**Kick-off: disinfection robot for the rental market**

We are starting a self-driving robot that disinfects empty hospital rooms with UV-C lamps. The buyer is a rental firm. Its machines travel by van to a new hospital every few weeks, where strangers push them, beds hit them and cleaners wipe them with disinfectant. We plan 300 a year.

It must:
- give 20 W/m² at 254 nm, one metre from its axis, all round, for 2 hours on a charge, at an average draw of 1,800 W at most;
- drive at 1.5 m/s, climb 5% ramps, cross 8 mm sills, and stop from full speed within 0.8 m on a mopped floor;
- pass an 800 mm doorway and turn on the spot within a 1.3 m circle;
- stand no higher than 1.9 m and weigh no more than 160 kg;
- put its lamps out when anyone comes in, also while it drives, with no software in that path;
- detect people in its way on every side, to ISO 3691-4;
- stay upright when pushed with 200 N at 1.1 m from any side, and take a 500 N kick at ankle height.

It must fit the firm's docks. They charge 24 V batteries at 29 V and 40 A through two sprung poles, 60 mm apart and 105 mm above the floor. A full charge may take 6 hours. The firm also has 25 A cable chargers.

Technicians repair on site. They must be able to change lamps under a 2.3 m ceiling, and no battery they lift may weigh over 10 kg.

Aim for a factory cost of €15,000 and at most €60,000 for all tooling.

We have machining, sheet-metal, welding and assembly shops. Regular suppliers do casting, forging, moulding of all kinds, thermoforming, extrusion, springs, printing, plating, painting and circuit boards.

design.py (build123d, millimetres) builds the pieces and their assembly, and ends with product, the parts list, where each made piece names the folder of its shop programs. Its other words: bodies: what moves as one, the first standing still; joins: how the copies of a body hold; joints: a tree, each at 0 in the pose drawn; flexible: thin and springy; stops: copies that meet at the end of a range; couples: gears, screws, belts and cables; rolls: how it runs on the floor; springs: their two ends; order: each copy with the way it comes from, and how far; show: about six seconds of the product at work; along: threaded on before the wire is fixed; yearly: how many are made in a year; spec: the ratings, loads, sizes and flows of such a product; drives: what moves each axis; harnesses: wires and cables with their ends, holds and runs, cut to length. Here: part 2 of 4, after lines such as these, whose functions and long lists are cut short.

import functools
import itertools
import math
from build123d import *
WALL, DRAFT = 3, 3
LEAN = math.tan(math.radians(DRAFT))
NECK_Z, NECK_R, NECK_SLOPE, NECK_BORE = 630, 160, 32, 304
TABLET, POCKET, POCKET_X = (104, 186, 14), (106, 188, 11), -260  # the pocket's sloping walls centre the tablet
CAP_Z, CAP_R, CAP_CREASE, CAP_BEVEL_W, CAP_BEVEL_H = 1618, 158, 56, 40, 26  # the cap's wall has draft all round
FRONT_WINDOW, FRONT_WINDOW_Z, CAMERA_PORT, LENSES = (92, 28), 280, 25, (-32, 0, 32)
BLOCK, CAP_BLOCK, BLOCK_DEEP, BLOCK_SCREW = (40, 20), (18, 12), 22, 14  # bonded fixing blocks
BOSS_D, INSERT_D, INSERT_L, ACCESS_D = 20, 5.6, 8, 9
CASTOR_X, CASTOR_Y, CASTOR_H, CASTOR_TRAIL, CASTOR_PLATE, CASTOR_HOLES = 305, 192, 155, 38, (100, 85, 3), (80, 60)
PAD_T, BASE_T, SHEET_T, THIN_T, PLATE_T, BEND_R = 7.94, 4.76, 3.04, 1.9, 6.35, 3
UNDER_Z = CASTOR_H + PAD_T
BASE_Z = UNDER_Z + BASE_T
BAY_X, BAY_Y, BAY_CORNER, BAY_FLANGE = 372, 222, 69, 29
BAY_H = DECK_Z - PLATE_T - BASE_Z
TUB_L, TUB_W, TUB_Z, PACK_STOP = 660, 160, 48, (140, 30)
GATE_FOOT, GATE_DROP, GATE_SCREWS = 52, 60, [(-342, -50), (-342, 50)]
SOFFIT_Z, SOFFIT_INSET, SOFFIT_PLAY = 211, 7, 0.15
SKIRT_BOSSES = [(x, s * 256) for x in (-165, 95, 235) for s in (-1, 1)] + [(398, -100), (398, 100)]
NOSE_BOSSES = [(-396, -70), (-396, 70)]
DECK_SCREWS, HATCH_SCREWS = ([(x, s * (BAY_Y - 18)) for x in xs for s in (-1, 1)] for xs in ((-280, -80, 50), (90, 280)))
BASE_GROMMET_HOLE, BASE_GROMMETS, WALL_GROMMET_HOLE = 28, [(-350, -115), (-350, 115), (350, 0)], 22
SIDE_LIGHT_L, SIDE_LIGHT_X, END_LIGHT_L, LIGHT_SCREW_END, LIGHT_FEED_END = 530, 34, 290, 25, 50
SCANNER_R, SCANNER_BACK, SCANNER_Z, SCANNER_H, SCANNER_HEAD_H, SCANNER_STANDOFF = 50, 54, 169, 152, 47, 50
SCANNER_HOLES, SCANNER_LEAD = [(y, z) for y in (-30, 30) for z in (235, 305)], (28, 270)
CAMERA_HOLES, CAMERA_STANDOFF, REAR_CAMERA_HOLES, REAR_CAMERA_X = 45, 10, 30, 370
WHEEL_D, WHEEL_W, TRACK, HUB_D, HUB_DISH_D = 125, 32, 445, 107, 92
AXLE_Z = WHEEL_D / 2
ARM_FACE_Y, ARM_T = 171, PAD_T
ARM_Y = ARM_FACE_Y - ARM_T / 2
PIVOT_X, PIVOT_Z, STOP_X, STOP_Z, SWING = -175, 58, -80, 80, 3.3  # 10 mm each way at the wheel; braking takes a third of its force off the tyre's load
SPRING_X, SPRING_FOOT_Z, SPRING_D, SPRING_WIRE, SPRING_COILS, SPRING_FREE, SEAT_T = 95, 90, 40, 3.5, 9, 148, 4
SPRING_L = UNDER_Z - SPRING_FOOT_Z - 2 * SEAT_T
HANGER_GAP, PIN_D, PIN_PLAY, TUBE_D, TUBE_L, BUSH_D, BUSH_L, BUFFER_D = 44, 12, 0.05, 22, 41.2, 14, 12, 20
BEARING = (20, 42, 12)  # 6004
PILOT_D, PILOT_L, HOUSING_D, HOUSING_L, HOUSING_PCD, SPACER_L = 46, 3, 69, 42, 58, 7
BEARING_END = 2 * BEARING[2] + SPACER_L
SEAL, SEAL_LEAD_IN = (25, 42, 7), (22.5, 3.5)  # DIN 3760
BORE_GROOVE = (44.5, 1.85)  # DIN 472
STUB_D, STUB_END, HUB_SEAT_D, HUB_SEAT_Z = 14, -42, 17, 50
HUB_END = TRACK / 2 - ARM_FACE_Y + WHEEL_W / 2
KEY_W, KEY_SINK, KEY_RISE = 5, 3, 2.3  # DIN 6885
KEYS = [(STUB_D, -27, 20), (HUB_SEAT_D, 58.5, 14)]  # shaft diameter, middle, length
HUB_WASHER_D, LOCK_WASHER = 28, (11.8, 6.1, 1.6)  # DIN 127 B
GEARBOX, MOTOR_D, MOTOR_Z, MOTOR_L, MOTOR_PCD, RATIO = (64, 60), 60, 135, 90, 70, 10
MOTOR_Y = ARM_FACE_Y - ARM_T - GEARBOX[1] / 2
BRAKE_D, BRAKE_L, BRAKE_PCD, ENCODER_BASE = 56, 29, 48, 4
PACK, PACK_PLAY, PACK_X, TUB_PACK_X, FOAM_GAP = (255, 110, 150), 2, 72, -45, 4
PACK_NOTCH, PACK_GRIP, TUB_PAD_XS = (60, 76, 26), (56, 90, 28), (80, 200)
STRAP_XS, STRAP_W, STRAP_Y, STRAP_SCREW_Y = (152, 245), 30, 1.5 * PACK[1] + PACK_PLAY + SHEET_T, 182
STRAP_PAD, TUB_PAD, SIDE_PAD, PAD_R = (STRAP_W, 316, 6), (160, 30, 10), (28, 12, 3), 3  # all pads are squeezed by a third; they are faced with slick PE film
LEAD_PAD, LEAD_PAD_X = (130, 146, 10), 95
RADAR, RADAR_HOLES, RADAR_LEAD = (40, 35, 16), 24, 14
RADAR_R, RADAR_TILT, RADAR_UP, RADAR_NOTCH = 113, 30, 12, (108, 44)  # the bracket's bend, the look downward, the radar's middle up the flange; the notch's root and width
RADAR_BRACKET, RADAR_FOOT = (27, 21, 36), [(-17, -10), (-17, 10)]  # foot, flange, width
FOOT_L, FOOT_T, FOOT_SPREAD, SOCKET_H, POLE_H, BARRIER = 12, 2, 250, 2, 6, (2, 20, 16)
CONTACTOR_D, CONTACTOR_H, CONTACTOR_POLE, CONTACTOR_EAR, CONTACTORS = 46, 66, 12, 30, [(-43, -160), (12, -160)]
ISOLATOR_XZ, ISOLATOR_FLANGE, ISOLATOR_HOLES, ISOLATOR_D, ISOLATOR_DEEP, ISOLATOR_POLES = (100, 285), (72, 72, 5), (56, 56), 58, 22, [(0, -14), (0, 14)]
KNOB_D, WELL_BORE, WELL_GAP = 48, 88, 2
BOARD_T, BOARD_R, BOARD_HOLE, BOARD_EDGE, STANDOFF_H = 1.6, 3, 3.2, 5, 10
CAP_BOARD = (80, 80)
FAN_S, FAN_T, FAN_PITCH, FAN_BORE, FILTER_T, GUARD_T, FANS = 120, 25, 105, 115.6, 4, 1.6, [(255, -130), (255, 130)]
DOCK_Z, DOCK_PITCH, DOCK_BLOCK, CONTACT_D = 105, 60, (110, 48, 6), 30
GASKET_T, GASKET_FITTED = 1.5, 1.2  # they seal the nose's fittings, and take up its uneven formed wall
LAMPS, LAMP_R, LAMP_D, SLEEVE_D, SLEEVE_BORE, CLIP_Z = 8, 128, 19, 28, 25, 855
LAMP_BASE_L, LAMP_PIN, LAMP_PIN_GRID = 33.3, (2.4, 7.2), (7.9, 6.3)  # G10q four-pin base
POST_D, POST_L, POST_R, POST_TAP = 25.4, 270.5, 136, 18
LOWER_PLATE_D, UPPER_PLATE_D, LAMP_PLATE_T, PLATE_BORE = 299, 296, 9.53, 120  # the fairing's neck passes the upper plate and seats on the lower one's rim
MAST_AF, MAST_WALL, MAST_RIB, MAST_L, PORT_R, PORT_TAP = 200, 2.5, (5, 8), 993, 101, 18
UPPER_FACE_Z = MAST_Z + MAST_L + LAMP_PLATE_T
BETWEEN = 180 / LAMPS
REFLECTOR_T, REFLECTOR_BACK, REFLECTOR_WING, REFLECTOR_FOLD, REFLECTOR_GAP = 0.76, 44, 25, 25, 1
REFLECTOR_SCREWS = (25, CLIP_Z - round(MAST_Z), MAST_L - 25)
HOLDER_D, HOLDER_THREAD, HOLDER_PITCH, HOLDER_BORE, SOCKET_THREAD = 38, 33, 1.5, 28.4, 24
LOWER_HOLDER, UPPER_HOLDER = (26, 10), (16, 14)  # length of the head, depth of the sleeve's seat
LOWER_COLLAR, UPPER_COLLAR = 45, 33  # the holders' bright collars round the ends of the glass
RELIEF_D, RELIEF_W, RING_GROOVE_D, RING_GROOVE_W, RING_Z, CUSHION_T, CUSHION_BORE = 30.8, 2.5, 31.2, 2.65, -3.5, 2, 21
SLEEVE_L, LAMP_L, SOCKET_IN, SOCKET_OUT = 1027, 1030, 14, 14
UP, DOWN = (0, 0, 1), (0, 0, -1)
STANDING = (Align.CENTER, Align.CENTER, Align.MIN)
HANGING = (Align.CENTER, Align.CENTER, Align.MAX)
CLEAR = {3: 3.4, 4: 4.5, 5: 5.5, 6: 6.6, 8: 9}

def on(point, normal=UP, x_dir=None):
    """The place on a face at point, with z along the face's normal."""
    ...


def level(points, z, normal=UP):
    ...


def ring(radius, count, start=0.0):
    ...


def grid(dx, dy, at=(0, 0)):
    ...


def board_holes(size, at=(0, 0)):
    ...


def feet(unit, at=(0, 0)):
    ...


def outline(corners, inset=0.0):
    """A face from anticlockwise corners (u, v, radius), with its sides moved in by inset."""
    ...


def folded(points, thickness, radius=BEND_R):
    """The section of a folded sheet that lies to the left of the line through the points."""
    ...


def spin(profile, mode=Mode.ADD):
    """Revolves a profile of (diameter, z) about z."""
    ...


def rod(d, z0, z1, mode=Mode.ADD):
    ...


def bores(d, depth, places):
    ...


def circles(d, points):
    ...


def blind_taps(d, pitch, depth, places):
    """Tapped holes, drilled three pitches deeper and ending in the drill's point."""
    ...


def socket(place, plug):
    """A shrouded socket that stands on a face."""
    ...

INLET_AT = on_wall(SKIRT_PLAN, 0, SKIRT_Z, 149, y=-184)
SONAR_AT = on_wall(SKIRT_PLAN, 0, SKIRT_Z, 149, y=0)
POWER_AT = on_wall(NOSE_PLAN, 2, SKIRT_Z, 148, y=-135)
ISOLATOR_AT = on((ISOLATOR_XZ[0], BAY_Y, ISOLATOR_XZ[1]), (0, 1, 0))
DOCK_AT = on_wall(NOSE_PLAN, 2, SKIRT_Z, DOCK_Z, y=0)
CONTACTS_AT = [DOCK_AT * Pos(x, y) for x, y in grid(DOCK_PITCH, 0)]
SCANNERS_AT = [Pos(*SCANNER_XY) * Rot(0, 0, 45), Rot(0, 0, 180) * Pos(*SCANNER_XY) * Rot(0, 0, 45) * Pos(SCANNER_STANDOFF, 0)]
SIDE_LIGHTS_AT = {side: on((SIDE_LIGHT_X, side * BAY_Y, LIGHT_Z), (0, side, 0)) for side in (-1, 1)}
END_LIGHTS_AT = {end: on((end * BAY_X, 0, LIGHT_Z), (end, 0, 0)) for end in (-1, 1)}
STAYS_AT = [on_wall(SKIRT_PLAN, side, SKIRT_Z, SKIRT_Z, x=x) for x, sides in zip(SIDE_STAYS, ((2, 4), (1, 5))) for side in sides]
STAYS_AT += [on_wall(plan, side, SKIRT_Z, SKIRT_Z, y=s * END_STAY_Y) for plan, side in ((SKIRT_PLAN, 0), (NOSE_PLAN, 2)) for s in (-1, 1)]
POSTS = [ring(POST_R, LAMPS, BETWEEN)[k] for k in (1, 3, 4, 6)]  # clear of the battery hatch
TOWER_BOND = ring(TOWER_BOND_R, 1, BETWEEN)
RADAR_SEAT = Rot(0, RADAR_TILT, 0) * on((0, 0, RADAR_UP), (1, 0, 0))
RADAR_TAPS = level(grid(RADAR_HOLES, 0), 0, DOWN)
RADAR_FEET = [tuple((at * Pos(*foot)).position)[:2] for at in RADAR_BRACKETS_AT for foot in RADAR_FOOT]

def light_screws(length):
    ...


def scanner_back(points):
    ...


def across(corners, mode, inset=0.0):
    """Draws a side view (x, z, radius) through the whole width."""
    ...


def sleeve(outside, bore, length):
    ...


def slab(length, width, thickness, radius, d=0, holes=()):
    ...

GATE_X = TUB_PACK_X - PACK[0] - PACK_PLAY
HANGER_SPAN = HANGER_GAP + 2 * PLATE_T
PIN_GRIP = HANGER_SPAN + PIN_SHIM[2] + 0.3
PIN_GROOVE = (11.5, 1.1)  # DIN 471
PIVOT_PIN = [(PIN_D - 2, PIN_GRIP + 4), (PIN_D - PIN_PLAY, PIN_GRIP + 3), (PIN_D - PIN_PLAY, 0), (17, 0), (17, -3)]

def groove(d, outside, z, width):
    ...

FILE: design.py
def make_pivot_pin():
    with BuildPart() as pin:
        spin([(0, PIVOT_PIN[0][1]), *PIVOT_PIN, (0, PIVOT_PIN[-1][1])])
        groove(PIN_GROOVE[0], PIN_D + 1, PIN_GRIP, PIN_GROOVE[1])
    return pin.part


SPIGOT_D = SPRING_D - 2 * SPRING_WIRE - 1
SPRING_SEAT = [(SPIGOT_D - 5, SEAT_T + 9), (SPIGOT_D, SEAT_T + 4), (SPIGOT_D, SEAT_T), (SPRING_D + 0.5, SEAT_T), (SPRING_D + 0.5, 0)]


def make_spring_seat():
    with BuildPart() as seat:
        spin([(0, SPRING_SEAT[0][1]), *SPRING_SEAT, (0, 0)])
    return seat.part


def make_stop_buffer():
    return sleeve(BUFFER_D, PIN_D, HANGER_GAP)


def make_suspension_spring():
    return sleeve(SPRING_D, SPRING_D - 2 * SPRING_WIRE, SPRING_L)


HOUSING_LIP_D = 36
HOUSING_OUTSIDE = [(PILOT_D - 1, -PILOT_L), (PILOT_D - 0.04, 0.5 - PILOT_L), (PILOT_D - 0.04, 0), (HOUSING_D - 1, 0), (HOUSING_D, 0.5), (HOUSING_D, HOUSING_L)]
HOUSING_SEAT = [(BEARING[1] + 1, HOUSING_L), (BEARING[1], HOUSING_L - 1), (BEARING[1], 0), (HOUSING_LIP_D, 0), (HOUSING_LIP_D, -PILOT_L)]


def make_bearing_housing():
    """One bore takes both bearings and the seal; a lip and a circlip hold the outer rings."""
    with BuildPart() as housing:
        spin(HOUSING_OUTSIDE + HOUSING_SEAT)
        groove(HOUSING_LIP_D, BORE_GROOVE[0], BEARING_END, BORE_GROOVE[1])
        bores(CLEAR[5], HOUSING_L, level(ring(HOUSING_PCD / 2, 4, 45), HOUSING_L))
    return housing.part


OUTER_SPACER, INNER_SPACER = (BEARING[1] - 0.2, HOUSING_LIP_D), (SEAL[0], BEARING[0] + 0.2)


def make_bearing_spacer():
    return sleeve(*OUTER_SPACER, SPACER_L)


def make_inner_spacer():
    return sleeve(*INNER_SPACER, SPACER_L)


SHAFT_END, SHAFT_TAP, SHAFT_GROOVE = HUB_END - 0.5, 16, (19, 1.3)
JOURNAL_D = BEARING[0] + 0.01  # k5
SHAFT_INNER = [(STUB_D - 2, STUB_END), (STUB_D - 0.02, STUB_END + 1), (STUB_D - 0.02, -8), (JOURNAL_D - 1, -8), (JOURNAL_D, -7), (JOURNAL_D, BEARING_END), (SEAL[0], BEARING_END)]
SHAFT_OUTER = [(HUB_SEAT_D - 1, SHAFT_END), (HUB_SEAT_D - 0.02, SHAFT_END - 0.5), (HUB_SEAT_D - 0.02, HUB_SEAT_Z), (SEAL_LEAD_IN[0], HUB_SEAT_Z), (SEAL[0], HUB_SEAT_Z - SEAL_LEAD_IN[1])]


def key_seat(d, middle):
    return on((d / 2 - KEY_SINK, 0, middle), (1, 0, 0), UP)


def make_wheel_shaft():
    with BuildPart() as shaft:
        spin([(0, STUB_END), *SHAFT_INNER, *SHAFT_OUTER[::-1], (0, SHAFT_END)])
        groove(SHAFT_GROOVE[0], SEAL[0], -SHAFT_GROOVE[1], SHAFT_GROOVE[1])
        for d, middle, length in KEYS:
            with BuildSketch(Plane(key_seat(d, middle))):
                SlotOverall(length, KEY_W)
            extrude(amount=KEY_W, mode=Mode.SUBTRACT)
        blind_taps(6, 1, SHAFT_TAP, [Pos(0, 0, SHAFT_END)])
    return shaft.part


HUB_DISH = [(HUB_DISH_D + 2, HUB_END - WHEEL_W), (HUB_DISH_D, HUB_END - WHEEL_W + 1), (HUB_DISH_D, HUB_SEAT_Z), (HUB_SEAT_D + 1.2, HUB_SEAT_Z), (HUB_SEAT_D, HUB_SEAT_Z + 0.6), (HUB_SEAT_D, HUB_END)]


def make_wheel_hub():
    with BuildPart() as hub:
        spin([*HUB_DISH, (HUB_D, HUB_END), (HUB_D, HUB_END - WHEEL_W)])
        Box(HUB_SEAT_D / 2 + KEY_RISE, KEY_W, HUB_END, align=(Align.MIN, Align.CENTER, Align.MIN), mode=Mode.SUBTRACT)
    return hub.part


def make_hub_washer():
    return sleeve(HUB_WASHER_D, CLEAR[6], BASE_T)


def make_tyre():
    with BuildPart() as tyre:
        revolve(Plane.XZ * outline([(HUB_D / 2, HUB_END - WHEEL_W, 0), (WHEEL_D / 2, HUB_END - WHEEL_W, 4), (WHEEL_D / 2, HUB_END, 4), (HUB_D / 2, HUB_END, 0)]), Axis.Z)
    return tyre.part


# ---- Tower
def make_tower_post():
    with BuildPart() as post:
        rod(POST_D, 0, POST_L)
        chamfer(post.edges().filter_by(GeomType.CIRCLE), 0.5)
        blind_taps(8, 1.25, POST_TAP, [on((0, 0, 0), DOWN), on((0, 0, POST_L))])
    return post.part


def lamp_plate(diameter, *holes):
    with BuildPart() as plate:
        with BuildSketch():
            Circle(diameter / 2)
            circles(HOLDER_THREAD, ring(LAMP_R, LAMPS))
            circles(CLEAR[6], ring(PORT_R, 4, -BETWEEN))
            for d, points in holes:
                circles(d, points)
        extrude(amount=LAMP_PLATE_T)
    return plate.part


CAP_SCREW_R = round(math.sqrt((CAP_R - WALL - (UPPER_FACE_Z - CAP_Z) * LEAN) ** 2 - (CAP_BLOCK[0] / 2) ** 2) - BLOCK_SCREW, 2)


def make_lower_lamp_plate():
    return lamp_plate(LOWER_PLATE_D, (CLEAR[8], POSTS), (4, TOWER_BOND), (PLATE_BORE, [(0, 0)]))


def make_upper_lamp_plate():
    with BuildPart() as plate:
        add(lamp_plate(UPPER_PLATE_D, (CLEAR[4], ring(CAP_SCREW_R, 4, -BETWEEN)), (4, RADAR_FEET), (3, board_holes(CAP_BOARD)), (40, ring(72, 4))))  # warm air rises through the mast
        with BuildSketch():  # each radar hangs in a notch, and looks down through it
            with PolarLocations(RADAR_NOTCH[0], 4, BETWEEN):
                RectangleRounded(60, RADAR_NOTCH[1], 3, align=(Align.MIN, Align.CENTER))
        extrude(amount=LAMP_PLATE_T, mode=Mode.SUBTRACT)
    return plate.part


def make_radar_bracket():
    foot, flange, width = RADAR_BRACKET
    tilt = math.radians(RADAR_TILT)
    with BuildPart() as bracket:
        extrude(Plane.XZ * folded([(-foot, 0), (0, 0), (flange * math.sin(tilt), flange * math.cos(tilt))], THIN_T), width / 2, both=True)
        bores(CLEAR[4], THIN_T, level(RADAR_FOOT, THIN_T))
        bores(CLEAR[3], THIN_T, [RADAR_SEAT * Pos(x, y) for x, y in grid(RADAR_HOLES, 0)])
    return bracket.part


def mast_section():
    octagon = [(x, y, 4) for x, y in ring(MAST_AF / 2 / math.cos(math.radians(BETWEEN)), LAMPS, BETWEEN)]
    with BuildSketch() as section:
        add(outline(octagon))
        add(outline(octagon, MAST_WALL), mode=Mode.SUBTRACT)
        with PolarLocations((MAST_AF - MAST_RIB[0]) / 2, LAMPS):  # ribs for the reflectors' threads
            Rectangle(*MAST_RIB)
        with Locations(*ring(PORT_R, 4, -BETWEEN)):  # screw ports
            Circle(5.5)
            Circle(2.5, mode=Mode.SUBTRACT)
    return section.sketch


def reflector_screws(radius):
    return [Rot(0, 0, 360 * k / LAMPS) * on((radius, 0, z), (1, 0, 0)) for k in range(LAMPS) for z in REFLECTOR_SCREWS]


def make_mast():
    ports = ring(PORT_R, 4, -BETWEEN)
    with BuildPart() as mast:
        extrude(mast_section(), MAST_L, dir=UP)
        bores(6, PORT_TAP, level(ports, 0, DOWN) + level(ports, MAST_L))
        bores(3, MAST_RIB[0] + 1, reflector_screws(MAST_AF / 2))
    return mast.part


def make_reflector():
    rise, spread = REFLECTOR_WING * math.sin(math.radians(REFLECTOR_FOLD)), REFLECTOR_BACK / 2 + REFLECTOR_WING * math.cos(math.radians(REFLECTOR_FOLD))
    trough = folded([(rise, spread), (0, REFLECTOR_BACK / 2), (0, -REFLECTOR_BACK / 2), (rise, -spread)], REFLECTOR_T, 1.5)
    with BuildPart() as reflector:
        extrude(Plane.XY.offset(REFLECTOR_GAP) * trough, MAST_L - 2 * REFLECTOR_GAP)
        bores(CLEAR[3], REFLECTOR_T, [on((REFLECTOR_T, 0, z), (1, 0, 0)) for z in REFLECTOR_SCREWS])
    return reflector.part


def holder_outside(head, collar):
    return [(RELIEF_D, LAMP_PLATE_T + collar), (RELIEF_D, LAMP_PLATE_T), (HOLDER_THREAD, LAMP_PLATE_T - 1), (HOLDER_THREAD, 0), (HOLDER_D, 0), (HOLDER_D, -head)]


def holder_inside(head, seat, collar, bore):
    return [(HOLDER_BORE + 1, LAMP_PLATE_T + collar), (HOLDER_BORE, LAMP_PLATE_T + collar - 1), (HOLDER_BORE, -seat), (bore, -seat), (bore, -head)]


def holder(head, seat, collar, bore):
    with BuildPart() as gland:
        spin(holder_outside(head, collar) + holder_inside(head, seat, collar, bore)[::-1])
        groove(RELIEF_D, HOLDER_D, 0, RELIEF_W)
        groove(SLEEVE_D, RING_GROOVE_D, RING_Z - RING_GROOVE_W / 2, RING_GROOVE_W)
    return gland.part


HOLDER_VENT = 18  # the sleeve breathes here: its O-rings cushion it, and seal nothing


def make_lower_holder():
    return holder(*LOWER_HOLDER, LOWER_COLLAR, SOCKET_THREAD)


def make_upper_holder():
    return holder(*UPPER_HOLDER, UPPER_COLLAR, HOLDER_VENT)


def make_sleeve_cushion():
    return sleeve(SLEEVE_D, CUSHION_BORE, CUSHION_T)


# ---- Bought: standard parts
def hexagon(across_flats, z0, z1, mode=Mode.ADD):
    extrude(Plane.XY.offset(z0) * outline([(x, y, 0) for x, y in ring(across_flats / math.sqrt(3), 6)]), z1 - z0, mode=mode)


def make_cap_screw(d, length):
    head, key = {3: (5.5, 2.5), 4: (7, 3), 5: (8.5, 4), 6: (10, 5), 8: (13, 6)}[d]
    with BuildPart() as screw:
        spin([(0, -length), (0.8 * d, -length), (d, 0.1 * d - length), (d, 0), (head, 0), (head, 0.9 * d), (0.9 * head, d), (0, d)])
        hexagon(key, 0.45 * d, d, Mode.SUBTRACT)
    return screw.part


def make_button_screw(d, length):
    head, key = {3: (5.7, 2), 4: (7.6, 2.5), 6: (10.5, 4), 8: (14, 5)}[d]
    with BuildPart() as screw:
        spin([(0, -length), (0.8 * d, -length), (d, 0.1 * d - length), (d, 0), (head, 0), (head, 0.08 * d), (0.85 * head, 0.3 * d), (0.48 * head, 0.55 * d), (0, 0.55 * d)])
        hexagon(key, 0.2 * d, d, Mode.SUBTRACT)
    return screw.part


def make_nut(d, across_flats, height):
    with BuildPart() as nut:
        hexagon(across_flats, 0, height)
        Hole(d / 2)
    return nut.part


def make_standoff(d, across_flats, length, stud):
    with BuildPart() as standoff:
        hexagon(across_flats, 0, length)
        rod(d, -stud, 0)
        rod(d, length - stud - 1, length, Mode.SUBTRACT)
    return standoff.part


def turned(profile):
    with BuildPart() as part:
        spin(profile)
    return part.part


def make_clinch_nut():
    return turned([(6, -0.9), (8.7, -0.9), (8.7, 0), (11, 0), (11, 4), (6, 4)])


def make_insert():
    """The knurl, 6.3 across, melts into the wall of its hole"""
    return turned([(4, -INSERT_L), (INSERT_D, -INSERT_L), (INSERT_D, 0), (4, 0)])


def make_flanged_bush():
    return turned([(PIN_D, -BUSH_L), (BUSH_D - 0.6, -BUSH_L), (BUSH_D, 0.8 - BUSH_L), (BUSH_D, 0), (20, 0), (20, 1), (PIN_D, 1)])


def make_shaft_seal():
    bore, outside, width = SEAL
    return turned([(bore + 3, 0), (outside, 0), (outside, width), (outside - 3, width), (outside - 3, 2), (bore + 5, 2), (bore + 4, 6), (bore, 6), (bore, 5)])


def make_grommet(hole, panel):
    return turned([(hole - 4, -2), (hole, -2), (hole + 3, 0), (hole, 0), (hole, panel), (hole + 5, panel), (hole + 5, panel + 2), (hole - 4, panel + 2)])


def make_neck_seal():
    """Edge trim on the fairing's neck, squeezed 0.5 by the lower lamp plate's rim."""
    inside, outside, top, foot = LOWER_PLATE_D - 1, NECK_BORE + 6, NECK_Z + 2, NECK_Z - WALL - 2
    return turned([(inside, foot + 2), (inside + 3, foot), (outside, foot), (outside, NECK_Z - WALL), (NECK_BORE, NECK_Z - WALL), (NECK_BORE, NECK_Z), (outside, NECK_Z), (outside - 2, top), (inside, top)])


def make_o_ring():
    with BuildPart() as o_ring:
        Torus(SLEEVE_D / 2 + 1, 1)
    return o_ring.part


def make_circlip(groove_d, thickness, width):
    with BuildPart() as clip:
        with BuildSketch():
            with Locations((0, 0.2 * width)):
                Circle(groove_d / 2 + 0.8 * width)
            with Locations(*grid(4.4, 0, (0, -groove_d / 2 - 1.2))):
                Circle(1.7)
                Circle(0.7, mode=Mode.SUBTRACT)
            Circle(groove_d / 2, mode=Mode.SUBTRACT)
            Rectangle(1.2, groove_d, align=(Align.CENTER, Align.MAX), mode=Mode.SUBTRACT)
        extrude(amount=thickness)
    return clip.part


def make_bore_circlip():
    with BuildPart() as clip:
        with BuildSketch():
            Circle(BORE_GROOVE[0] / 2)
            with Locations((0, -0.8)):
                Circle(BORE_GROOVE[0] / 2 - 3.3, mode=Mode.SUBTRACT)
            with Locations(*grid(14, 0, (0, -17.2))):
                Circle(2.9)
                Circle(1.25, mode=Mode.SUBTRACT)
            Rectangle(9, BORE_GROOVE[0], align=(Align.CENTER, Align.MAX), mode=Mode.SUBTRACT)
        extrude(amount=1.75)
    return clip.part


def make_key(length):
    with BuildPart() as key:
        with BuildSketch():
            SlotOverall(length, KEY_W)
        extrude(amount=KEY_W)
    return key.part


TIE_MOUNT_H = 5


def make_tie_mount():
    with BuildPart() as mount:
        Box(19, 19, 1.5, align=STANDING)
        Box(10, 6, TIE_MOUNT_H, align=STANDING)
        with Locations((0, 0, 1.5)):
            Box(5.5, 6, 2, align=STANDING, mode=Mode.SUBTRACT)
    return mount.part


# ---- Bought: castors. The plate's top is z = 0, and the wheel trails at +x.
CASTOR_AXLE = Location((CASTOR_TRAIL, 0, AXLE_Z - CASTOR_H), (90, 0, 0))


def make_castor_plate():
    with BuildPart() as plate:
        with Locations((0, 0, -CASTOR_PLATE[2])):
            add(slab(*CASTOR_PLATE, 7.5, CLEAR[8], grid(*CASTOR_HOLES)))
        spin([(0, -3), (46, -3), (59, -8), (12, -8), (12, -17.2), (18, -17.2), (12, -20), (0, -20)])  # upper race and king pin
    return plate.part


def make_castor_fork():
    with BuildPart() as fork:
        extrude(Plane.YZ * folded([(25, -120), (25, -14), (-25, -14), (-25, -120)], 3, 4.5), 70, both=True)
        across([(-32, -10, 0), (-32, -28, 5), (CASTOR_TRAIL - 4, -106, 10), (CASTOR_TRAIL + 17, -106, 10), (32, -10, 0)], Mode.INTERSECT)
        spin([(0, -14), (64, -14), (59, -8.1), (0, -8.1)])  # lower race
        rod(12.2, -20, 0, Mode.SUBTRACT)
        with Locations(CASTOR_AXLE):
            Cylinder(5, 66)
        for side in (-1, 1):
            with BuildSketch(Plane(CASTOR_AXLE).offset(side * 25)):
                RegularPolygon(8, 6, major_radius=False)
            extrude(amount=side * 6.5)
    return fork.part


def make_castor_wheel():
    half = [(5.1, 21.8, 0), (11, 21.8, 0), (11, 7.4, 0), (41, 7.4, 0), (41, 17.4, 0), (47.5, 17.4, 0), (47.5, 18.5, 0), (WHEEL_D / 2, 18.5, 6)]
    with BuildPart() as wheel:
        revolve(Plane.XZ * outline([(r, -z, edge) for r, z, edge in half] + half[::-1]), Axis.Z)
    return wheel.part


# ---- Bought: the drive. The gearbox has its output along +y and its input along +z.
GEARBOX_TOP = MOTOR_Z - AXLE_Z
GEARBOX_FACE = on((0, GEARBOX[1] / 2, 0), (0, 1, 0), UP)
GEARBOX_TAPS = [GEARBOX_FACE * Pos(x, y) for x, y in ring(HOUSING_PCD / 2, 4, 45)]
MOTOR_HOLES, BRAKE_HOLES = ring(MOTOR_PCD / 2, 4, 45), ring(BRAKE_PCD / 2, 3)


def make_gearbox_case():
    with BuildPart() as case:
        Box(GEARBOX[0], GEARBOX[1], GEARBOX[0])
        fillet(case.edges().filter_by(Axis.Y), 10)
        rod(MOTOR_D - 2, 20, GEARBOX_TOP)  # planetary stage
        with Locations((0, 0, GEARBOX_TOP - 10)):
            add(slab(MOTOR_D, MOTOR_D, 10, 4))
        with Locations(GEARBOX_FACE):
            rod(PILOT_D - 0.04, 0, PILOT_L)  # it stops short of the housing's pilot, so the screws clamp the arm
            rod(HOUSING_LIP_D, -1, ARM_T, Mode.SUBTRACT)
            rod(25.1, -54, 0, Mode.SUBTRACT)
            rod(54, -42, -14, Mode.SUBTRACT)
        rod(14.1, 0, GEARBOX_TOP, Mode.SUBTRACT)
        rod(22.2, 30, 36, Mode.SUBTRACT)
        rod(40, 42, GEARBOX_TOP, Mode.SUBTRACT)
        bores(5, 12, GEARBOX_TAPS)
        bores(4, 10, level(MOTOR_HOLES, GEARBOX_TOP))
    return case.part


def make_gearbox_output():
    with BuildPart() as output:
        spin([(STUB_D, -1.5), (25, -1.5), (25, -14.1), (52, -14.1), (52, -22.5), (25, -22.5), (25, -53.9), (STUB_D, -53.9)])  # hollow shaft and crown wheel
        Box(STUB_D / 2 + KEY_RISE, KEY_W, 60, align=(Align.MIN, Align.CENTER, Align.MAX), mode=Mode.SUBTRACT)
    return output.part


def make_gearbox_input():
    with BuildPart() as pinion:
        spin([(0, 14), (14, 14), (14, 30.1), (22, 30.1), (22, 35.9), (14, 35.9), (14, 42.1), (22, 42.1), (22, GEARBOX_TOP - 5), (10, GEARBOX_TOP - 5), (10, 46), (0, 46)])
        with Locations((0, 0, 46)):
            Box(6.4, 3, 30, align=(Align.MIN, Align.CENTER, Align.MIN), mode=Mode.SUBTRACT)
    return pinion.part


MOTOR_LEAD = (-MOTOR_D / 2 - 5, 0, MOTOR_L - 12)


def make_motor_stator():
    with BuildPart() as stator:
        add(slab(MOTOR_D, MOTOR_D, 5, 4, CLEAR[4], MOTOR_HOLES))
        spin([(0, -3), (39.96, -3), (39.96, 0), (MOTOR_D - 1, 0), (MOTOR_D - 1, MOTOR_L), (0, MOTOR_L)])
        with Locations(on(MOTOR_LEAD, (-1, 0, 0))):
            rod(13, -8, 0)
        spin([(0, -3), (10.1, -3), (10.1, 12), (31, 12), (31, MOTOR_L - 12), (8.1, MOTOR_L - 12), (8.1, MOTOR_L), (0, MOTOR_L)], Mode.SUBTRACT)
        bores(3, 9, level(BRAKE_HOLES, MOTOR_L))
    return stator.part


def make_motor_rotor():
    top = MOTOR_L + BRAKE_L + 12
    with BuildPart() as rotor:
        spin([(0, -25), (10, -25), (10, 12.1), (30, 12.1), (30, MOTOR_L - 12.1), (8, MOTOR_L - 12.1), (8, top), (0, top)])
        for z, reach, width, length in ((-23, 6.2, 3, 16), (MOTOR_L + 1, 4.8, 2, 8)):  # keys for the gearbox and the brake
            with Locations((0, 0, z)):
                Box(reach, width, length, align=(Align.MIN, Align.CENTER, Align.MIN))
    return rotor.part


BRAKE_LEAD, ENCODER_LEAD = (-BRAKE_D / 2, 0, 14), (-19, 0, 10)


def make_brake_body():
    with BuildPart() as body:
        rod(BRAKE_D, 8.15, BRAKE_L)
        with Locations(*BRAKE_HOLES):
            rod(5.5, 0, 9)
        rod(15, 0, BRAKE_L, Mode.SUBTRACT)
        bores(3.2, BRAKE_L, level(BRAKE_HOLES, BRAKE_L))
    return body.part


def make_brake_plate():
    with BuildPart() as plate:
        spin([(15, 5.15), (BRAKE_D - 1, 5.15), (BRAKE_D - 1, 8.15), (15, 8.15)])
        bores(5.9, 10, level(BRAKE_HOLES, 10))
    return plate.part


def make_brake_disc():
    with BuildPart() as disc:
        spin([(8, 0.1), (40.5, 0.1), (40.5, 5), (14, 5), (14, 10), (8, 10)])
        Box(5, 2, 10, align=(Align.MIN, Align.CENTER, Align.MIN), mode=Mode.SUBTRACT)
    return disc.part


def make_encoder_housing():
    with BuildPart() as housing:
        spin([(9, 0), (BRAKE_D, 0), (BRAKE_D, ENCODER_BASE), (38, ENCODER_BASE), (38, 16), (0, 16), (0, 14), (34, 14), (34, ENCODER_BASE - 1), (9, ENCODER_BASE - 1)])
        bores(3.2, ENCODER_BASE, level(BRAKE_HOLES, ENCODER_BASE))
    return housing.part


def make_encoder_disc():
    return turned([(8, 3.5), (13, 3.5), (13, 8), (30, 8), (30, 9), (13, 9), (13, 11), (8, 11)])


# ---- Bought: power and control
PACK_SOCKET = on((PACK_NOTCH[0], 0, PACK[2] - PACK_NOTCH[2] / 2), (-1, 0, 0))

def make_battery():
    """Its plug lies in a notch of the lid, and there is a sunk grip in the lid and in the far end."""
    with BuildPart() as pack:
        Box(*PACK, align=(Align.MIN, Align.CENTER, Align.MIN))
        fillet(pack.edges(), 5)
        with Locations((0, 0, PACK[2])):
            Box(*PACK_NOTCH, align=(Align.MIN, Align.CENTER, Align.MAX), mode=Mode.SUBTRACT)
        with Locations(Pos(PACK[0] / 2, 0, PACK[2]), on((PACK[0], 0, PACK[2] / 2), (1, 0, 0))):
            Box(*PACK_GRIP, align=HANGING, mode=Mode.SUBTRACT)
            Box(14, PACK_GRIP[1], 8, align=HANGING)
        socket(PACK_SOCKET, "SB50")
    return pack.part


def make_cased_unit(unit, poles=(), ribs=0):
    """A case with a foot at each end, cooling ribs along its sides, and sockets and screw poles in its lid, with a barrier between neighbouring poles."""
    (length, width, height), sockets = unit
    with BuildPart() as case:
        Box(length, width, height, align=STANDING)
        fillet(case.edges().filter_by(Axis.X).group_by(Axis.Z)[-1], 3)
        add(slab(length + 2 * FOOT_L, width, FOOT_T, 3, CLEAR[4], feet(unit)))
        for k in range(ribs):
            with Locations(*[(0, s * width / 2, (k + 1) * height / (ribs + 1)) for s in (-1, 1)]):
                Box(length, 8, 3, mode=Mode.SUBTRACT)
        for x, y, plug in sockets.values():
            socket(Pos(x, y, height), plug)
        if poles:
            with Locations(*poles):
                rod(14, height, height + POLE_H)
            bores(6, 12, level(poles, height + POLE_H))
        for a, b in itertools.combinations([Vector(*pole, height) for pole in poles], 2):
            if (b - a).length < 25:
                with Locations(on((a + b) / 2, UP, b - a)):
                    Box(*BARRIER, align=STANDING)
    return case.part


CONTACTOR_POLES = grid(2 * CONTACTOR_POLE, 0)


def make_contactor():
    with BuildPart() as contactor:
        add(slab(18, 2 * CONTACTOR_EAR + 12, FOOT_T, 6, CLEAR[4], [(0, -CONTACTOR_EAR), (0, CONTACTOR_EAR)]))
        rod(CONTACTOR_D, 0, CONTACTOR_H)
        with Locations(*CONTACTOR_POLES):
            rod(14, CONTACTOR_H, CONTACTOR_H + POLE_H)
        bores(6, 12, level(CONTACTOR_POLES, CONTACTOR_H + POLE_H))
    return contactor.part


ISOLATOR_POLES_AT = level(ISOLATOR_POLES, -ISOLATOR_DEEP - POLE_H, DOWN)


def make_isolator_body():
    """The wall's outer face is z = 0."""
    with BuildPart() as body:
        add(slab(*ISOLATOR_FLANGE, 8, CLEAR[4], grid(*ISOLATOR_HOLES)))
        rod(ISOLATOR_D, -ISOLATOR_DEEP, 0)
        with Locations(*ISOLATOR_POLES_AT):
            rod(14, -POLE_H, 0)
        bores(6, 12, ISOLATOR_POLES_AT)
        rod(12.2, -8, ISOLATOR_FLANGE[2], Mode.SUBTRACT)
        rod(30.2, -8, -2, Mode.SUBTRACT)  # the contact rotor's chamber keeps the knob in
    return body.part


def make_isolator_knob():
    face = ISOLATOR_FLANGE[2] + 0.2
    with BuildPart() as knob:
        spin([(0, -7.8), (30, -7.8), (30, -2.2), (12, -2.2), (12, face), (KNOB_D, face), (KNOB_D - 2, face + 5), (0, face + 5)])
        with Locations((0, 0, face + 5)):
            add(slab(12, 44, 16, 5))
    return knob.part


def make_fan_frame():
    with BuildPart() as frame:
        with Locations((0, 0, 0), (0, 0, FAN_T - 4)):
            add(slab(FAN_S, FAN_S, 4, 6))
        rod(FAN_S - 0.4, 0, FAN_T)
        with Locations(*grid(FAN_PITCH, FAN_PITCH)):
            rod(8, 0, FAN_T)
        rod(FAN_BORE, 0, FAN_T, Mode.SUBTRACT)
        with Locations((0, 0, FAN_T)):  # struts and motor, on the outlet side
            Box(FAN_S - 2, 4.4, 3.4, align=HANGING)
            Box(4.4, FAN_S - 2, 3.4, align=HANGING)
            rod(42, -3.4, 0)
        spin([(0, 4), (30, 4), (30, 16), (8, 16), (8, FAN_T), (0, FAN_T)])
        bores(4.3, FAN_T, level(grid(FAN_PITCH, FAN_PITCH), FAN_T))
    return frame.part


def make_fan_rotor():
    with BuildPart() as blade:
        for radius, lean, chord in ((18, 48, 20), (53, 28, 36)):
            with BuildSketch(Plane.YZ.offset(radius)):
                with Locations((0, 11)):
                    Rectangle(chord, 1.3, rotation=lean)
        loft()
    with BuildPart() as rotor:
        rod(42, 1, FAN_T - 3.8)
        with PolarLocations(0, 7):
            add(blade.part)
        spin([(0, 3.9), (30.4, 3.9), (30.4, 16.1), (8.1, 16.1), (8.1, FAN_T), (0, FAN_T)], Mode.SUBTRACT)
    return rotor.part


def make_fan_filter():
    with BuildPart() as guard:
        add(slab(FAN_S, FAN_S, FILTER_T, 6, 4.3, grid(FAN_PITCH, FAN_PITCH)))
        with BuildSketch():
            for y in range(-50, 51, 10):
                with Locations((0, y)):
                    SlotOverall(2 * math.sqrt((FAN_BORE / 2 - 2) ** 2 - y * y), 8)
        extrude(amount=FILTER_T, mode=Mode.SUBTRACT)
    return guard.part


def make_fan_guard():
    with BuildPart() as guard:
        with BuildSketch():
            for radius in range(56, 10, -7):
                Circle(radius + GUARD_T / 2)
                Circle(radius - GUARD_T / 2, mode=Mode.SUBTRACT)
            for turn in (-45, 45):
                Rectangle(FAN_PITCH * math.sqrt(2), 2 * GUARD_T, rotation=turn)
            with Locations(*grid(FAN_PITCH, FAN_PITCH)):
                Circle(4)
            circles(CLEAR[4], grid(FAN_PITCH, FAN_PITCH))
        extrude(amount=GUARD_T)
    return guard.part


# ---- Bought: sensors, lights and buttons
def make_laser_scanner():
    """It hangs head down, looks along +x and scans 200 mm above the floor."""
    neck = SCANNER_Z + SCANNER_HEAD_H
    plan = [(-SCANNER_BACK, -SCANNER_R, 6), (SCANNER_R, -SCANNER_R, SCANNER_R - 1), (SCANNER_R, SCANNER_R, SCANNER_R - 1), (-SCANNER_BACK, SCANNER_R, 6)]
    with BuildPart() as scanner:
        extrude(Plane.XY.offset(neck) * outline(plan), SCANNER_H - SCANNER_HEAD_H)
        fillet(scanner.edges().group_by(Axis.Z)[-1], 4)
        revolve(Plane.XZ * outline([(0, SCANNER_Z, 0), (44.5, SCANNER_Z, 2), (44.5, SCANNER_Z + 9, 2), (36, neck, 0), (0, neck, 0)]), Axis.Z)
        bores(5, 9, scanner_back(SCANNER_HOLES))
    return scanner.part


def make_camera(width, height, depth, holes, lenses):
    """Its back is z = 0, and it looks along +z."""
    with BuildPart() as camera:
        add(slab(width, height, depth, 10))
        bores(10, 1.5, level([(x, 0) for x in lenses], depth))
        bores(3, 7, level(grid(holes, 0), 0, DOWN))
        socket(on((0, 0, 0), DOWN), "USB-C")
    return camera.part


def make_radar():
    """Its back is z = 0, and it looks along +z."""
    with BuildPart() as radar:
        add(slab(*RADAR, 6))
        fillet(radar.edges().group_by(Axis.Z)[-1], 2)
        bores(3, 7, RADAR_TAPS)
    return radar.part


LED_STUB = 7


def make_led_strip(length):
    with BuildPart() as strip:
        Box(length - 10, 8, 0.6, align=STANDING)
        with GridLocations(33, 0, length // 33, 1):
            Box(5, 5, 2, align=STANDING)
        with Locations((length / 2 - LIGHT_FEED_END, 0)):  # the lead's moulded boot passes through the wall
            Box(9, 6, LED_STUB, align=HANGING)
    return strip.part


BARREL_L = {"stop": 47, "start": 40, "power": 30, "inlet": 24, "sonar": 30, "dock": 14}


def make_panel_unit(head_d, head_h, length, thread=22, recess=(0, 0)):
    """A head on a threaded barrel; the panel's face is z = 0."""
    with BuildPart() as body:
        spin([(0, -length), (thread - 2, -length), (thread - 2, -13), (thread, -13), (thread, 0), (head_d, 0), (head_d, head_h - 0.6), (head_d - 1.2, head_h), (0, head_h)])
        if recess[0]:
            rod(recess[0], head_h - recess[1], head_h, Mode.SUBTRACT)
    return body.part


def make_stop_head():
    with BuildPart() as head:
        revolve(Plane.XZ * outline([(0, 4, 0), (9, 4, 0), (9, 20, 0), (20, 22, 1), (20, 35, 5), (0, 39, 0)]), Axis.Z)
    return head.part


def make_button_lens(d, z0, z1):
    return turned([(0, z0), (d, z0), (d, z1 - 0.6), (d - 2, z1), (0, z1)])


def make_flush_switch():
    return make_panel_unit(26, 2.2, BARREL_L["power"], recess=(17.2, 6.2))


def make_flush_button():
    return make_button_lens(17, -1, 2.5)


def make_charging_inlet():
    with BuildPart() as inlet:
        add(slab(32, 40, 3, 11))
        add(make_panel_unit(26, 4, BARREL_L["inlet"], recess=(18, 14)))
        with Locations(*ring(5, 4, 45)):
            rod(3, -11, 0)
    return inlet.part


def make_tablet():
    with BuildPart() as tablet:
        add(slab(*TABLET, 12))
        fillet(tablet.edges().group_by(Axis.Z)[0], 6)
        rod(32, 0, 1 + GASKET_FITTED, Mode.SUBTRACT)  # charging contacts
        with Locations((0, 0, TABLET[2])):
            Box(TABLET[0] - 14, TABLET[1] - 30, 0.3, align=HANGING, mode=Mode.SUBTRACT)  # screen
    return tablet.part


# ---- Bought: lamps
def make_uv_lamp():
    with BuildPart() as lamp:
        spin([(0, 0), (20, 0), (20, LAMP_BASE_L), (LAMP_D, LAMP_BASE_L), (LAMP_D, LAMP_L - LAMP_BASE_L), (20, LAMP_L - LAMP_BASE_L), (20, LAMP_L - 6), (SLEEVE_BORE - 1, LAMP_L - 6), (SLEEVE_BORE - 1, LAMP_L), (0, LAMP_L)])
        with Locations(*grid(*LAMP_PIN_GRID)):
            rod(LAMP_PIN[0], -LAMP_PIN[1], 0)
    return lamp.part


def make_lamp_socket():
    with BuildPart() as base:
        rod(SOCKET_THREAD, 0, SOCKET_IN)
        hexagon(27, -5, 0)
        rod(20, -SOCKET_OUT, 0)
        bores(LAMP_PIN[0], LAMP_PIN[1] + 1, level(grid(*LAMP_PIN_GRID), SOCKET_IN))
        with Locations(*level(grid(*LAMP_PIN_GRID), SOCKET_IN)):  # the lamp is turned until its pins drop into these lead-ins
            Cone(LAMP_PIN[0] / 2, LAMP_PIN[0] / 2 + 1.5, 1.5, align=HANGING, mode=Mode.SUBTRACT)
    return base.part


CLIP_T = 0.8


def make_sleeve_clip():
    """The sleeve's axis is z, and the foot lies toward -x."""
    foot = LAMP_R - MAST_AF / 2 - REFLECTOR_T
    with BuildPart() as clip:
        with BuildSketch():
            Circle(SLEEVE_D / 2 + CLIP_T)
            Rectangle(foot, 12, align=(Align.MAX, Align.CENTER))
            Circle(SLEEVE_D / 2, mode=Mode.SUBTRACT)
            Rectangle(foot - CLIP_T, 12 - 2 * CLIP_T, align=(Align.MAX, Align.CENTER), mode=Mode.SUBTRACT)
            Rectangle(SLEEVE_D, 18, align=(Align.MIN, Align.CENTER), mode=Mode.SUBTRACT)
        extrude(amount=5, both=True)
        bores(CLEAR[3], CLIP_T, [on((-foot, 0, 0), (-1, 0, 0))])
    return clip.part


# ---- Where each copy stands, what joins it, and when it goes in
PLACES, AT, JOINS, BODIES, JOINTS = {}, {}, [], {"chassis": []}, []
FRONT, REAR = (-1, 0, 0), (1, 0, 0)
SIDES = {"left": -1, "right": 1}


def put(piece, *places):
    """Books copies of a piece, and gives their names."""
    names = []
    for place in places:
        PLACES.setdefault(piece, []).append(place)
        names.append(f"{piece}-{len(PLACES[piece])}")
        AT[names[-1]] = place
    return names


def xyz(vector, digits=3):
    return [round(v, digits) for v in vector]


def normal(place, sign=1):
    return xyz(Plane(place).z_dir * sign, 6)


def step(copies, way=UP, travel=60):
    return [{"put": list(copies), "from": list(way), "travel": travel}]


def axial(copies, travel=30, sign=1):
    """Steps for copies that come in along their own z, those of one direction together."""
    ways = {}
    for copy in copies:
        ways.setdefault(tuple(normal(AT[copy], sign)), []).append(copy)
    return [s for way, batch in ways.items() for s in step(batch, way, travel)]


def screws(size, places):
    return axial(put(size, *places), int(size.rpartition("x")[2]) + 4)


def reached(steps, travel, *moves):
    """The same steps, for a place that is reached round a corner."""
    return [{"put": s["put"], "path": [xyz(Vector(s["from"]) * travel), *map(xyz, moves)]} for s in steps]


def group(name, first, steps):
    return [{"group": name, "steps": [{"put": list(first)}, *steps]}]


def join(copies, other, kind):
    JOINS.extend([copy, other[k % len(other)], kind] for k, copy in enumerate(copies))
    return copies


def hinge(name, parent, copies, at, axis, **more):
    BODIES[name] = copies
    JOINTS.append({"name": name, "type": "hinge", "on": parent, "moves": name, "at": xyz(at), "axis": list(axis), **more})


def fitted(steps):
    """All copies that these steps put."""
    return [c for s in steps for c in (fitted(s["steps"]) if "group" in s else s["put"]) if c[0] != "@"]


def inserts(hosts):
    return axial(join(put("Insert M4", *[AT[host] * Rot(180, 0, 0) for host in hosts]), hosts, "press"), 12)  # knurled and heat-set


def bonded(blocks, cover):
    return [s for block in join(blocks, cover, "glue") for s in step([block], xyz(-Plane(AT[block]).x_dir, 6), 20)] + inserts(blocks)


def padded(host, way_out, *faces):
    """Foam pads, stuck to the host at each (point, normal), take up the packs' tolerance."""
    return reached(axial(join(put("Side pad", *[on(*face) for face in faces]), [host], "glue")), 20, way_out)


def in_panel(place, nut, *pieces, sealed=False):
    """A unit that goes through a cover from outside, its gasket and its nut."""
    copies = [put(piece, place * Pos(0, 0, GASKET_FITTED * sealed))[0] for piece in pieces]
    return (axial(put("Button gasket", place)) if sealed else []) + axial(copies, 55) + axial(put(nut, place * Pos(0, 0, -WALL) * Rot(180, 0, 0)), 48)


# Screws carry a nylon locking patch, but for those in inserts, on poles and on earths. Each ring terminal has a toothed washer, and on a pole a rubber boot
# The chassis is MIG-welded in a jig, then coated.
BASE = put("Base plate", Pos(0, 0, UNDER_Z))
CASTORS = level(grid(2 * CASTOR_X, 2 * CASTOR_Y), CASTOR_H)
WALLS = put("Left wall", Pos(0, -BAY_Y, BASE_Z)) + put("Right wall", Pos(0, BAY_Y, BASE_Z)) + put("Rear wall", Pos(BAY_X, 0, BASE_Z)) + put("Front wall", Pos(-BAY_X, 0, BASE_Z) * Rot(0, 0, 180))
HANGERS = put("Hanger", *[Pos(0, side * ARM_Y + s * (HANGER_GAP + PLATE_T) / 2) for side in (-1, 1) for s in (-1, 1)])
UNDERSIDE = put("Battery tub", Pos(0, 0, TUB_Z)) + put("Castor pad", *CASTORS) + put("Spring seat", *level([(SPRING_X, -ARM_Y), (SPRING_X, ARM_Y)], UNDER_Z, DOWN))
ORDER = [{"put": BASE}] + step(join(UNDERSIDE, BASE, "weld"), DOWN) + step(join(HANGERS, BASE, "weld"), DOWN)
ORDER += step(join(put("Cover stay", *[on((at.position.X, at.position.Y, 0), UP, (*normal(at)[:2], 0)) for at in STAYS_AT]), BASE, "weld"), DOWN)
ORDER += step(join(put("Battery tray", Pos(PACK_X + PACK[0] / 2, 0, BASE_Z)), BASE, "weld"))
ORDER += step(join(put("Battery stop", on((TUB_PACK_X + PACK_PLAY, 0, TUB_Z + SHEET_T + PACK_STOP[1] / 2), REAR)), UNDERSIDE[:1], "weld"), UP, 130)
for (name, side), wall in zip(SIDES.items(), join(WALLS, BASE, "weld")):
    nuts = put("Clinch nut M6", *level([p for p in DECK_SCREWS + HATCH_SCREWS if p[1] * side > 0], BASE_Z + BAY_H - SHEET_T, DOWN))
    ORDER += group(f"{name} wall", [wall], axial(join(nuts, [wall], "press"), 10)) + step([f"@{name} wall"], UP, 200)
ORDER += step(WALLS[2:], UP, 200)
ORDER += step(put("Soffit", Pos(0, 0, SOFFIT_Z)), UP, 160)
join(WALLS, ["Soffit-1"], "weld")
CHASSIS_ORDER, ORDER = ORDER, step(put("Base grommet", *level(BASE_GROMMETS, UNDER_Z)), UP, 20)

for name, at in zip(("front left", "front right", "rear left", "rear right"), CASTORS):
    plate, fork, wheel = put("Castor plate", at), put("Castor fork", at), put("Castor wheel", at * CASTOR_AXLE)
    hinge(f"{name} swivel", "chassis", fork, at.position, UP)
    hinge(f"{name} castor", f"{name} swivel", wheel, (at * CASTOR_AXLE).position, (0, -1, 0))
    ORDER += step(plate + fork + wheel, DOWN)
    for side in (-1, 1):
        ORDER += reached(screws("Cap screw M8x12", [at * p for p in level(grid(CASTOR_HOLES[0], 0, (0, side * CASTOR_HOLES[1] / 2)), -CASTOR_PLATE[2], DOWN)]), 16, (0, side * 14, 0), (0, 0, -150))

DRIVES, COUPLES, SPRINGS, STOPS = [], [], [], []
for name, side in SIDES.items():
    out, inward = (0, side, 0), (0, -side, 0)
    axle, pivot = on((0, side * ARM_FACE_Y, AXLE_Z), out, UP), on((PIVOT_X, side * ARM_Y, PIVOT_Z), out)
    stop, gearbox, motor = on((STOP_X, side * ARM_Y, STOP_Z), out), Pos(0, side * MOTOR_Y, AXLE_Z), Pos(0, side * MOTOR_Y, MOTOR_Z)
    facing, brake, encoder = gearbox * Rot(0, 0, 90 - 90 * side), motor * Pos(0, 0, MOTOR_L), motor * Pos(0, 0, MOTOR_L + BRAKE_L)
    seats = [axle * Pos(0, 0, z) for z in (BEARING_END - BEARING[2], 0)]
    inner, outer = put("Bearing inner ring", *seats), put("Bearing outer ring", *seats)
    shaft, housing, clip = put("Wheel shaft", axle), put("Bearing housing", axle), put("Circlip 20", axle * Pos(0, 0, -1.25))
    keys = put("Gearbox key", axle * key_seat(*KEYS[0][:2])) + put("Hub key", axle * key_seat(*KEYS[1][:2]))
    join(inner, shaft, "press")
    bearings = step([inner[0], outer[0]], inward, 100)  # each is pressed onto the shaft by its inner ring
    inner_spacer, outer_spacer = (put(piece, axle * Pos(0, 0, BEARING[2])) for piece in ("Inner spacer", "Bearing spacer"))
    bearings += step(inner_spacer, inward, 100) + step(outer_spacer, inward, 100)
    bearings += step([inner[1], outer[1]], inward, 100) + step(clip, inward)
    spindle = step([f"@{name} shaft"], out, 100) + step(put("Circlip 42", axle * Pos(0, 0, BEARING_END + 0.05)), out)
    spindle += step(join(put("Shaft seal", axle * Pos(0, 0, HOUSING_L - 1) * Rot(180, 0, 0)), housing, "press"), out) + step(keys, UP, 40)
    hub, tyre = put("Wheel hub", axle), put("Tyre", axle)
    arm, tube = put("Swing arm", Pos(0, side * ARM_Y)), put("Pivot tube", pivot * Pos(0, 0, -TUBE_L / 2))
    case, output, pinion = put("Gearbox case", facing), put("Gearbox output", facing * GEARBOX_FACE), put("Gearbox input", gearbox)
    stator, rotor, disc, code = put("Motor stator", motor), put("Motor rotor", motor), put("Brake disc", brake), put("Encoder disc", encoder)
    buffer, spring = put("Stop buffer", stop * Pos(0, 0, -HANGER_GAP / 2)), put("Suspension spring", Pos(SPRING_X, side * ARM_Y, SPRING_FOOT_Z + SEAT_T))
    steps = step(join(tube, arm, "weld"), out) + step(join(put("Spring seat", Pos(SPRING_X, side * ARM_Y, SPRING_FOOT_Z)), arm, "weld"))
    steps += axial(join(put("Pivot bush", *[pivot * Rot(a, 0, 0) * Pos(0, 0, TUBE_L / 2) for a in (0, 180)]), tube, "press"))  # bushes and seal are sold oversize for their seats
    steps += step([f"@{name} spindle"], out) + step(case + output + pinion, inward) + screws("Cap screw M5x60", [axle * p for p in level(ring(HOUSING_PCD / 2, 4, 45), HOUSING_L)])
    steps += step(stator + rotor) + screws("Cap screw M4x12", [motor * p for p in level(MOTOR_HOLES, 5)])
    steps += step(disc + put("Brake plate", brake) + put("Brake body", brake)) + step(put("Encoder housing", encoder) + join(code, rotor, "press"))  # the disc's hub has a set screw
    steps += screws("Cap screw M3x40", [encoder * p for p in level(BRAKE_HOLES, ENCODER_BASE)]) + step([f"@{name} wheel"], out)
    retainer = step(put("Hub washer", axle * Pos(0, 0, HUB_END)), out) + step(put("Lock washer", axle * Pos(0, 0, HUB_END + BASE_T)), out)
    retainer += screws("Cap screw M6x20", [axle * Pos(0, 0, HUB_END + BASE_T + LOCK_WASHER[2])])
    module = group(f"{name} shaft", shaft, bearings) + group(f"{name} spindle", housing, spindle) + group(f"{name} wheel", hub, step(join(tyre, hub, "overmould"), out))
    module += group(f"{name} drive", arm, steps + retainer + step(buffer, inward) + step(spring))
    turning = shaft + inner + inner_spacer + clip + keys + hub + tyre + output + fitted(retainer)
    hinge(f"{name} suspension", "chassis", [c for c in fitted(module) if c not in turning + rotor + pinion + disc + code + buffer + spring], pivot.position, (0, -1, 0), range=[-SWING, SWING])
    hinge(f"{name} wheel", f"{name} suspension", turning, axle.position, (0, -1, 0))
    hinge(f"{name} rotor", f"{name} suspension", rotor + pinion + disc + code, motor.position, UP)
    pins = [at * Pos(0, 0, HANGER_SPAN / 2) * Rot(180, 0, 0) for at in (pivot, stop)]
    ORDER += module + step([f"@{name} drive"], DOWN, 260) + step(put("Pivot pin", *pins), out, 70)  # a clamp holds the arm up against its spring while the pins go in
    ORDER += axial(put("Pin shim", *[at * Pos(0, 0, HANGER_SPAN) for at in pins]), 10) + axial(put("Circlip 12", *[at * Pos(0, 0, PIN_GRIP + 0.05) for at in pins]), 10)
    DRIVES.append({"joint": f"{name} wheel", "by": stator + rotor, "rated": 6.9, "peak": 19, "speed": 1380, "brake": True})  # the controller holds it to 1.5 m/s; 5.2 N m speeds it up a 5% slope
    COUPLES.append({"follows": f"{name} rotor", "drive": f"{name} wheel", "ratio": side * RATIO, "between": pinion + output, "unit": True})
    SPRINGS.append({"copy": spring[0], "from": [f"{name} suspension", xyz(AT[spring[0]].position)], "to": ["chassis", [SPRING_X, side * ARM_Y, UNDER_Z - SEAT_T]]})
    STOPS += [{"joint": f"{name} suspension", "at": s * SWING, "between": arm + buffer} for s in (-1, 1)]

# The lowest pack
ORDER += reached(axial(join(put("Lead pad", Pos(LEAD_PAD_X, 0, TUB_Z + SHEET_T)), UNDERSIDE[:1], "glue")), 20, (400, 0, 0))
ORDER += padded("Battery tub-1", (-400, 0, 0), *[((TUB_PACK_X - x, s * (TUB_W / 2 - SHEET_T), TUB_Z + PACK[1] / 2), (0, -s, 0)) for x in TUB_PAD_XS for s in (-1, 1)])
ORDER += padded("Battery stop-1", (-400, 0, 0), ((TUB_PACK_X + PACK_PLAY, 0, TUB_Z + 22), FRONT))
ORDER += step(put("Battery", on((TUB_PACK_X, PACK[2] / 2, TUB_Z + SHEET_T + PACK[1] / 2), (0, -1, 0), FRONT)), FRONT, 420)
ORDER += group("gate", put("Battery gate", Pos(GATE_X, 0, UNDER_Z)), padded("Battery gate-1", (0, 0, 60), ((GATE_X, 0, UNDER_Z - 18), REAR)))
ORDER += step(["@gate"], FRONT, 160) + screws("Cap screw M4x8", level(GATE_SCREWS, UNDER_Z - SHEET_T, DOWN))

# Status lights, skirt, nose and scanners
for wall, at in zip(WALLS, (SIDE_LIGHTS_AT[-1], SIDE_LIGHTS_AT[1], END_LIGHTS_AT[1], END_LIGHTS_AT[-1])):
    kind, length = ("Side", SIDE_LIGHT_L) if wall in WALLS[:2] else ("End", END_LIGHT_L)
    ORDER += axial(join(put(f"{kind} LED strip", at * Rot(0, 0, 180 * (wall == WALLS[0]))), [wall], "glue"), 100) + axial(put(f"{kind} diffuser", at), 100)
    ORDER += screws("Button screw M3x5", [at * p for p in light_screws(length)])
SKIRT, NOSE = put("Skirt", Pos()), put("Nose", Pos())
bosses = join(put("Skirt boss", *level(SKIRT_BOSSES, BASE_Z)), SKIRT, "glue")
steps = in_panel(INLET_AT, "Panel nut M22", "Charging inlet") + in_panel(SONAR_AT, "Panel nut M18", "Ultrasonic sensor")
ORDER += group("skirt", SKIRT, step(bosses, DOWN) + inserts(bosses) + steps)
bosses = join(put("Skirt boss", *level(NOSE_BOSSES, BASE_Z)), NOSE, "glue")
steps = step(bosses, DOWN) + inserts(bosses) + axial(put("Dock gasket", DOCK_AT))
steps += in_panel(POWER_AT, "Panel nut M22", "Power button body", "Power button", sealed=True) + axial(put("Dock block", DOCK_AT * Pos(0, 0, GASKET_FITTED)))
steps += axial(put("Dock contact", *[at * Pos(0, 0, GASKET_FITTED + DOCK_BLOCK[2]) for at in CONTACTS_AT])) + axial(put("Large washer", *[at * Rot(180, 0, 0) * Pos(0, 0, WALL) for at in CONTACTS_AT]))
for depth in (WALL + 1.5, WALL + 6.7):  # the cable lug is clamped between these two nuts, which are drawn touching
    steps += axial(put("Nut M6", *[at * Rot(180, 0, 0) * Pos(0, 0, depth) for at in CONTACTS_AT]))
NOSE_FITTED = fitted(steps)[-1]
ORDER += step(["@skirt"], REAR, 700) + axial(put("Cap screw M4x12", *level(SKIRT_BOSSES, UNDER_Z, DOWN)), 130)
NOSE_ON = group("nose", NOSE, steps) + step(["@nose"], FRONT, 100) + axial(put("Cap screw M4x12", *level(NOSE_BOSSES, UNDER_Z, DOWN)), 130)
FRONT_CAMERA_AT = on((-BAY_X - CAMERA_STANDOFF, 0, FRONT_WINDOW_Z), FRONT)
ORDER += axial(put("Wall grommet", FRONT_CAMERA_AT * on((0, 0, -CAMERA_STANDOFF), DOWN), Rot(0, 0, 180) * SCANNERS_AT[0] * scanner_back([SCANNER_LEAD])[0]), 20)
behind = [Rot(0, 0, turn) * SCANNERS_AT[0] * at for turn in (0, 180) for at in scanner_back(SCANNER_HOLES)]
ORDER += group("front scanner", put("Laser scanner", SCANNERS_AT[1]), axial(put("Standoff M5", *[SCANNERS_AT[1] * at for at in scanner_back(SCANNER_HOLES)])))
ORDER += step(["@front scanner"], UP, 200) + step(put("Laser scanner", SCANNERS_AT[0]), UP, 200) + reached(screws("Cap screw M5x10", [at * Pos(0, 0, SHEET_T) for at in behind]), 70, (0, 0, 200))
behind = [FRONT_CAMERA_AT * at for at in level(grid(CAMERA_HOLES, 0), 0, DOWN)]
ORDER += group("camera", put("Depth camera", FRONT_CAMERA_AT), axial(put("Standoff M3", *behind))) + step(["@camera"], FRONT)
ORDER += screws("Button screw M3x8", [at * Pos(0, 0, CAMERA_STANDOFF + SHEET_T) for at in behind])


def units(table, z):
    return [s for piece, (unit, places) in table.items() for s in step(put(piece, *level(places, z))) + screws("Cap screw M4x8", level([p for at in places for p in feet(unit, at)], z + FOOT_T))]


def board(piece, size, at, z):
    holes = board_holes(size, at)
    return axial(put("Standoff M3", *level(holes, z))) + step(put(piece, Pos(*at, z + STANDOFF_H))) + screws("Button screw M3x6", level(holes, z + STANDOFF_H + BOARD_T))


def poles(copy, points, height):
    return [AT[copy] * at for at in level(points, height + POLE_H)]


# Batteries and the platform's electronics
ORDER += padded("Battery tray-1", (0, 0, 200), *[((PACK_X + PACK[0] / 2 + s * (PACK[0] / 2 + PACK_PLAY), k * PACK[1], BASE_Z + 15), (-s, 0, 0)) for k in (-1, 0, 1) for s in (-1, 1)])
ISOLATOR = put("Isolator body", ISOLATOR_AT) + put("Isolator knob", ISOLATOR_AT)  # it stays off until the robot is finished, and is worked from outside
hinge("isolator", "chassis", ISOLATOR[1:], ISOLATOR_AT.position, normal(ISOLATOR_AT), range=[0, 90])
ORDER += group("isolator", ISOLATOR, screws("Cap screw M6x10", [ISOLATOR_AT * at for at in ISOLATOR_POLES_AT])) + step(["@isolator"], normal(ISOLATOR_AT))
ORDER += axial(put("Isolator well", ISOLATOR_AT)) + screws("Cap screw M4x12", [ISOLATOR_AT * at for at in level(grid(*ISOLATOR_HOLES), ISOLATOR_FLANGE[2] + WALL)])
PACKS_IN = [s for k in (-1, 0, 1) for s in step(put("Battery", Pos(PACK_X, k * PACK[1], BASE_Z + THIN_T)), UP, 200)]  # through the hatch's opening, with the deck on
for x in STRAP_XS:
    strap = put("Battery strap", Pos(x, 0, BASE_Z))
    steps = step(join(put("Strap pad", Pos(x, 0, BASE_Z + THIN_T + PACK[2] + FOAM_GAP - STRAP_PAD[2])), strap, "glue"), DOWN, 170)
    steps += padded(strap[0], (60, 0, 0), *[((x, s * (STRAP_Y - SHEET_T), BASE_Z + 25), (0, -s, 0)) for s in (-1, 1)])
    PACKS_IN += group(f"strap at {x}", strap, steps) + step([f"@strap at {x}"], UP, 220)
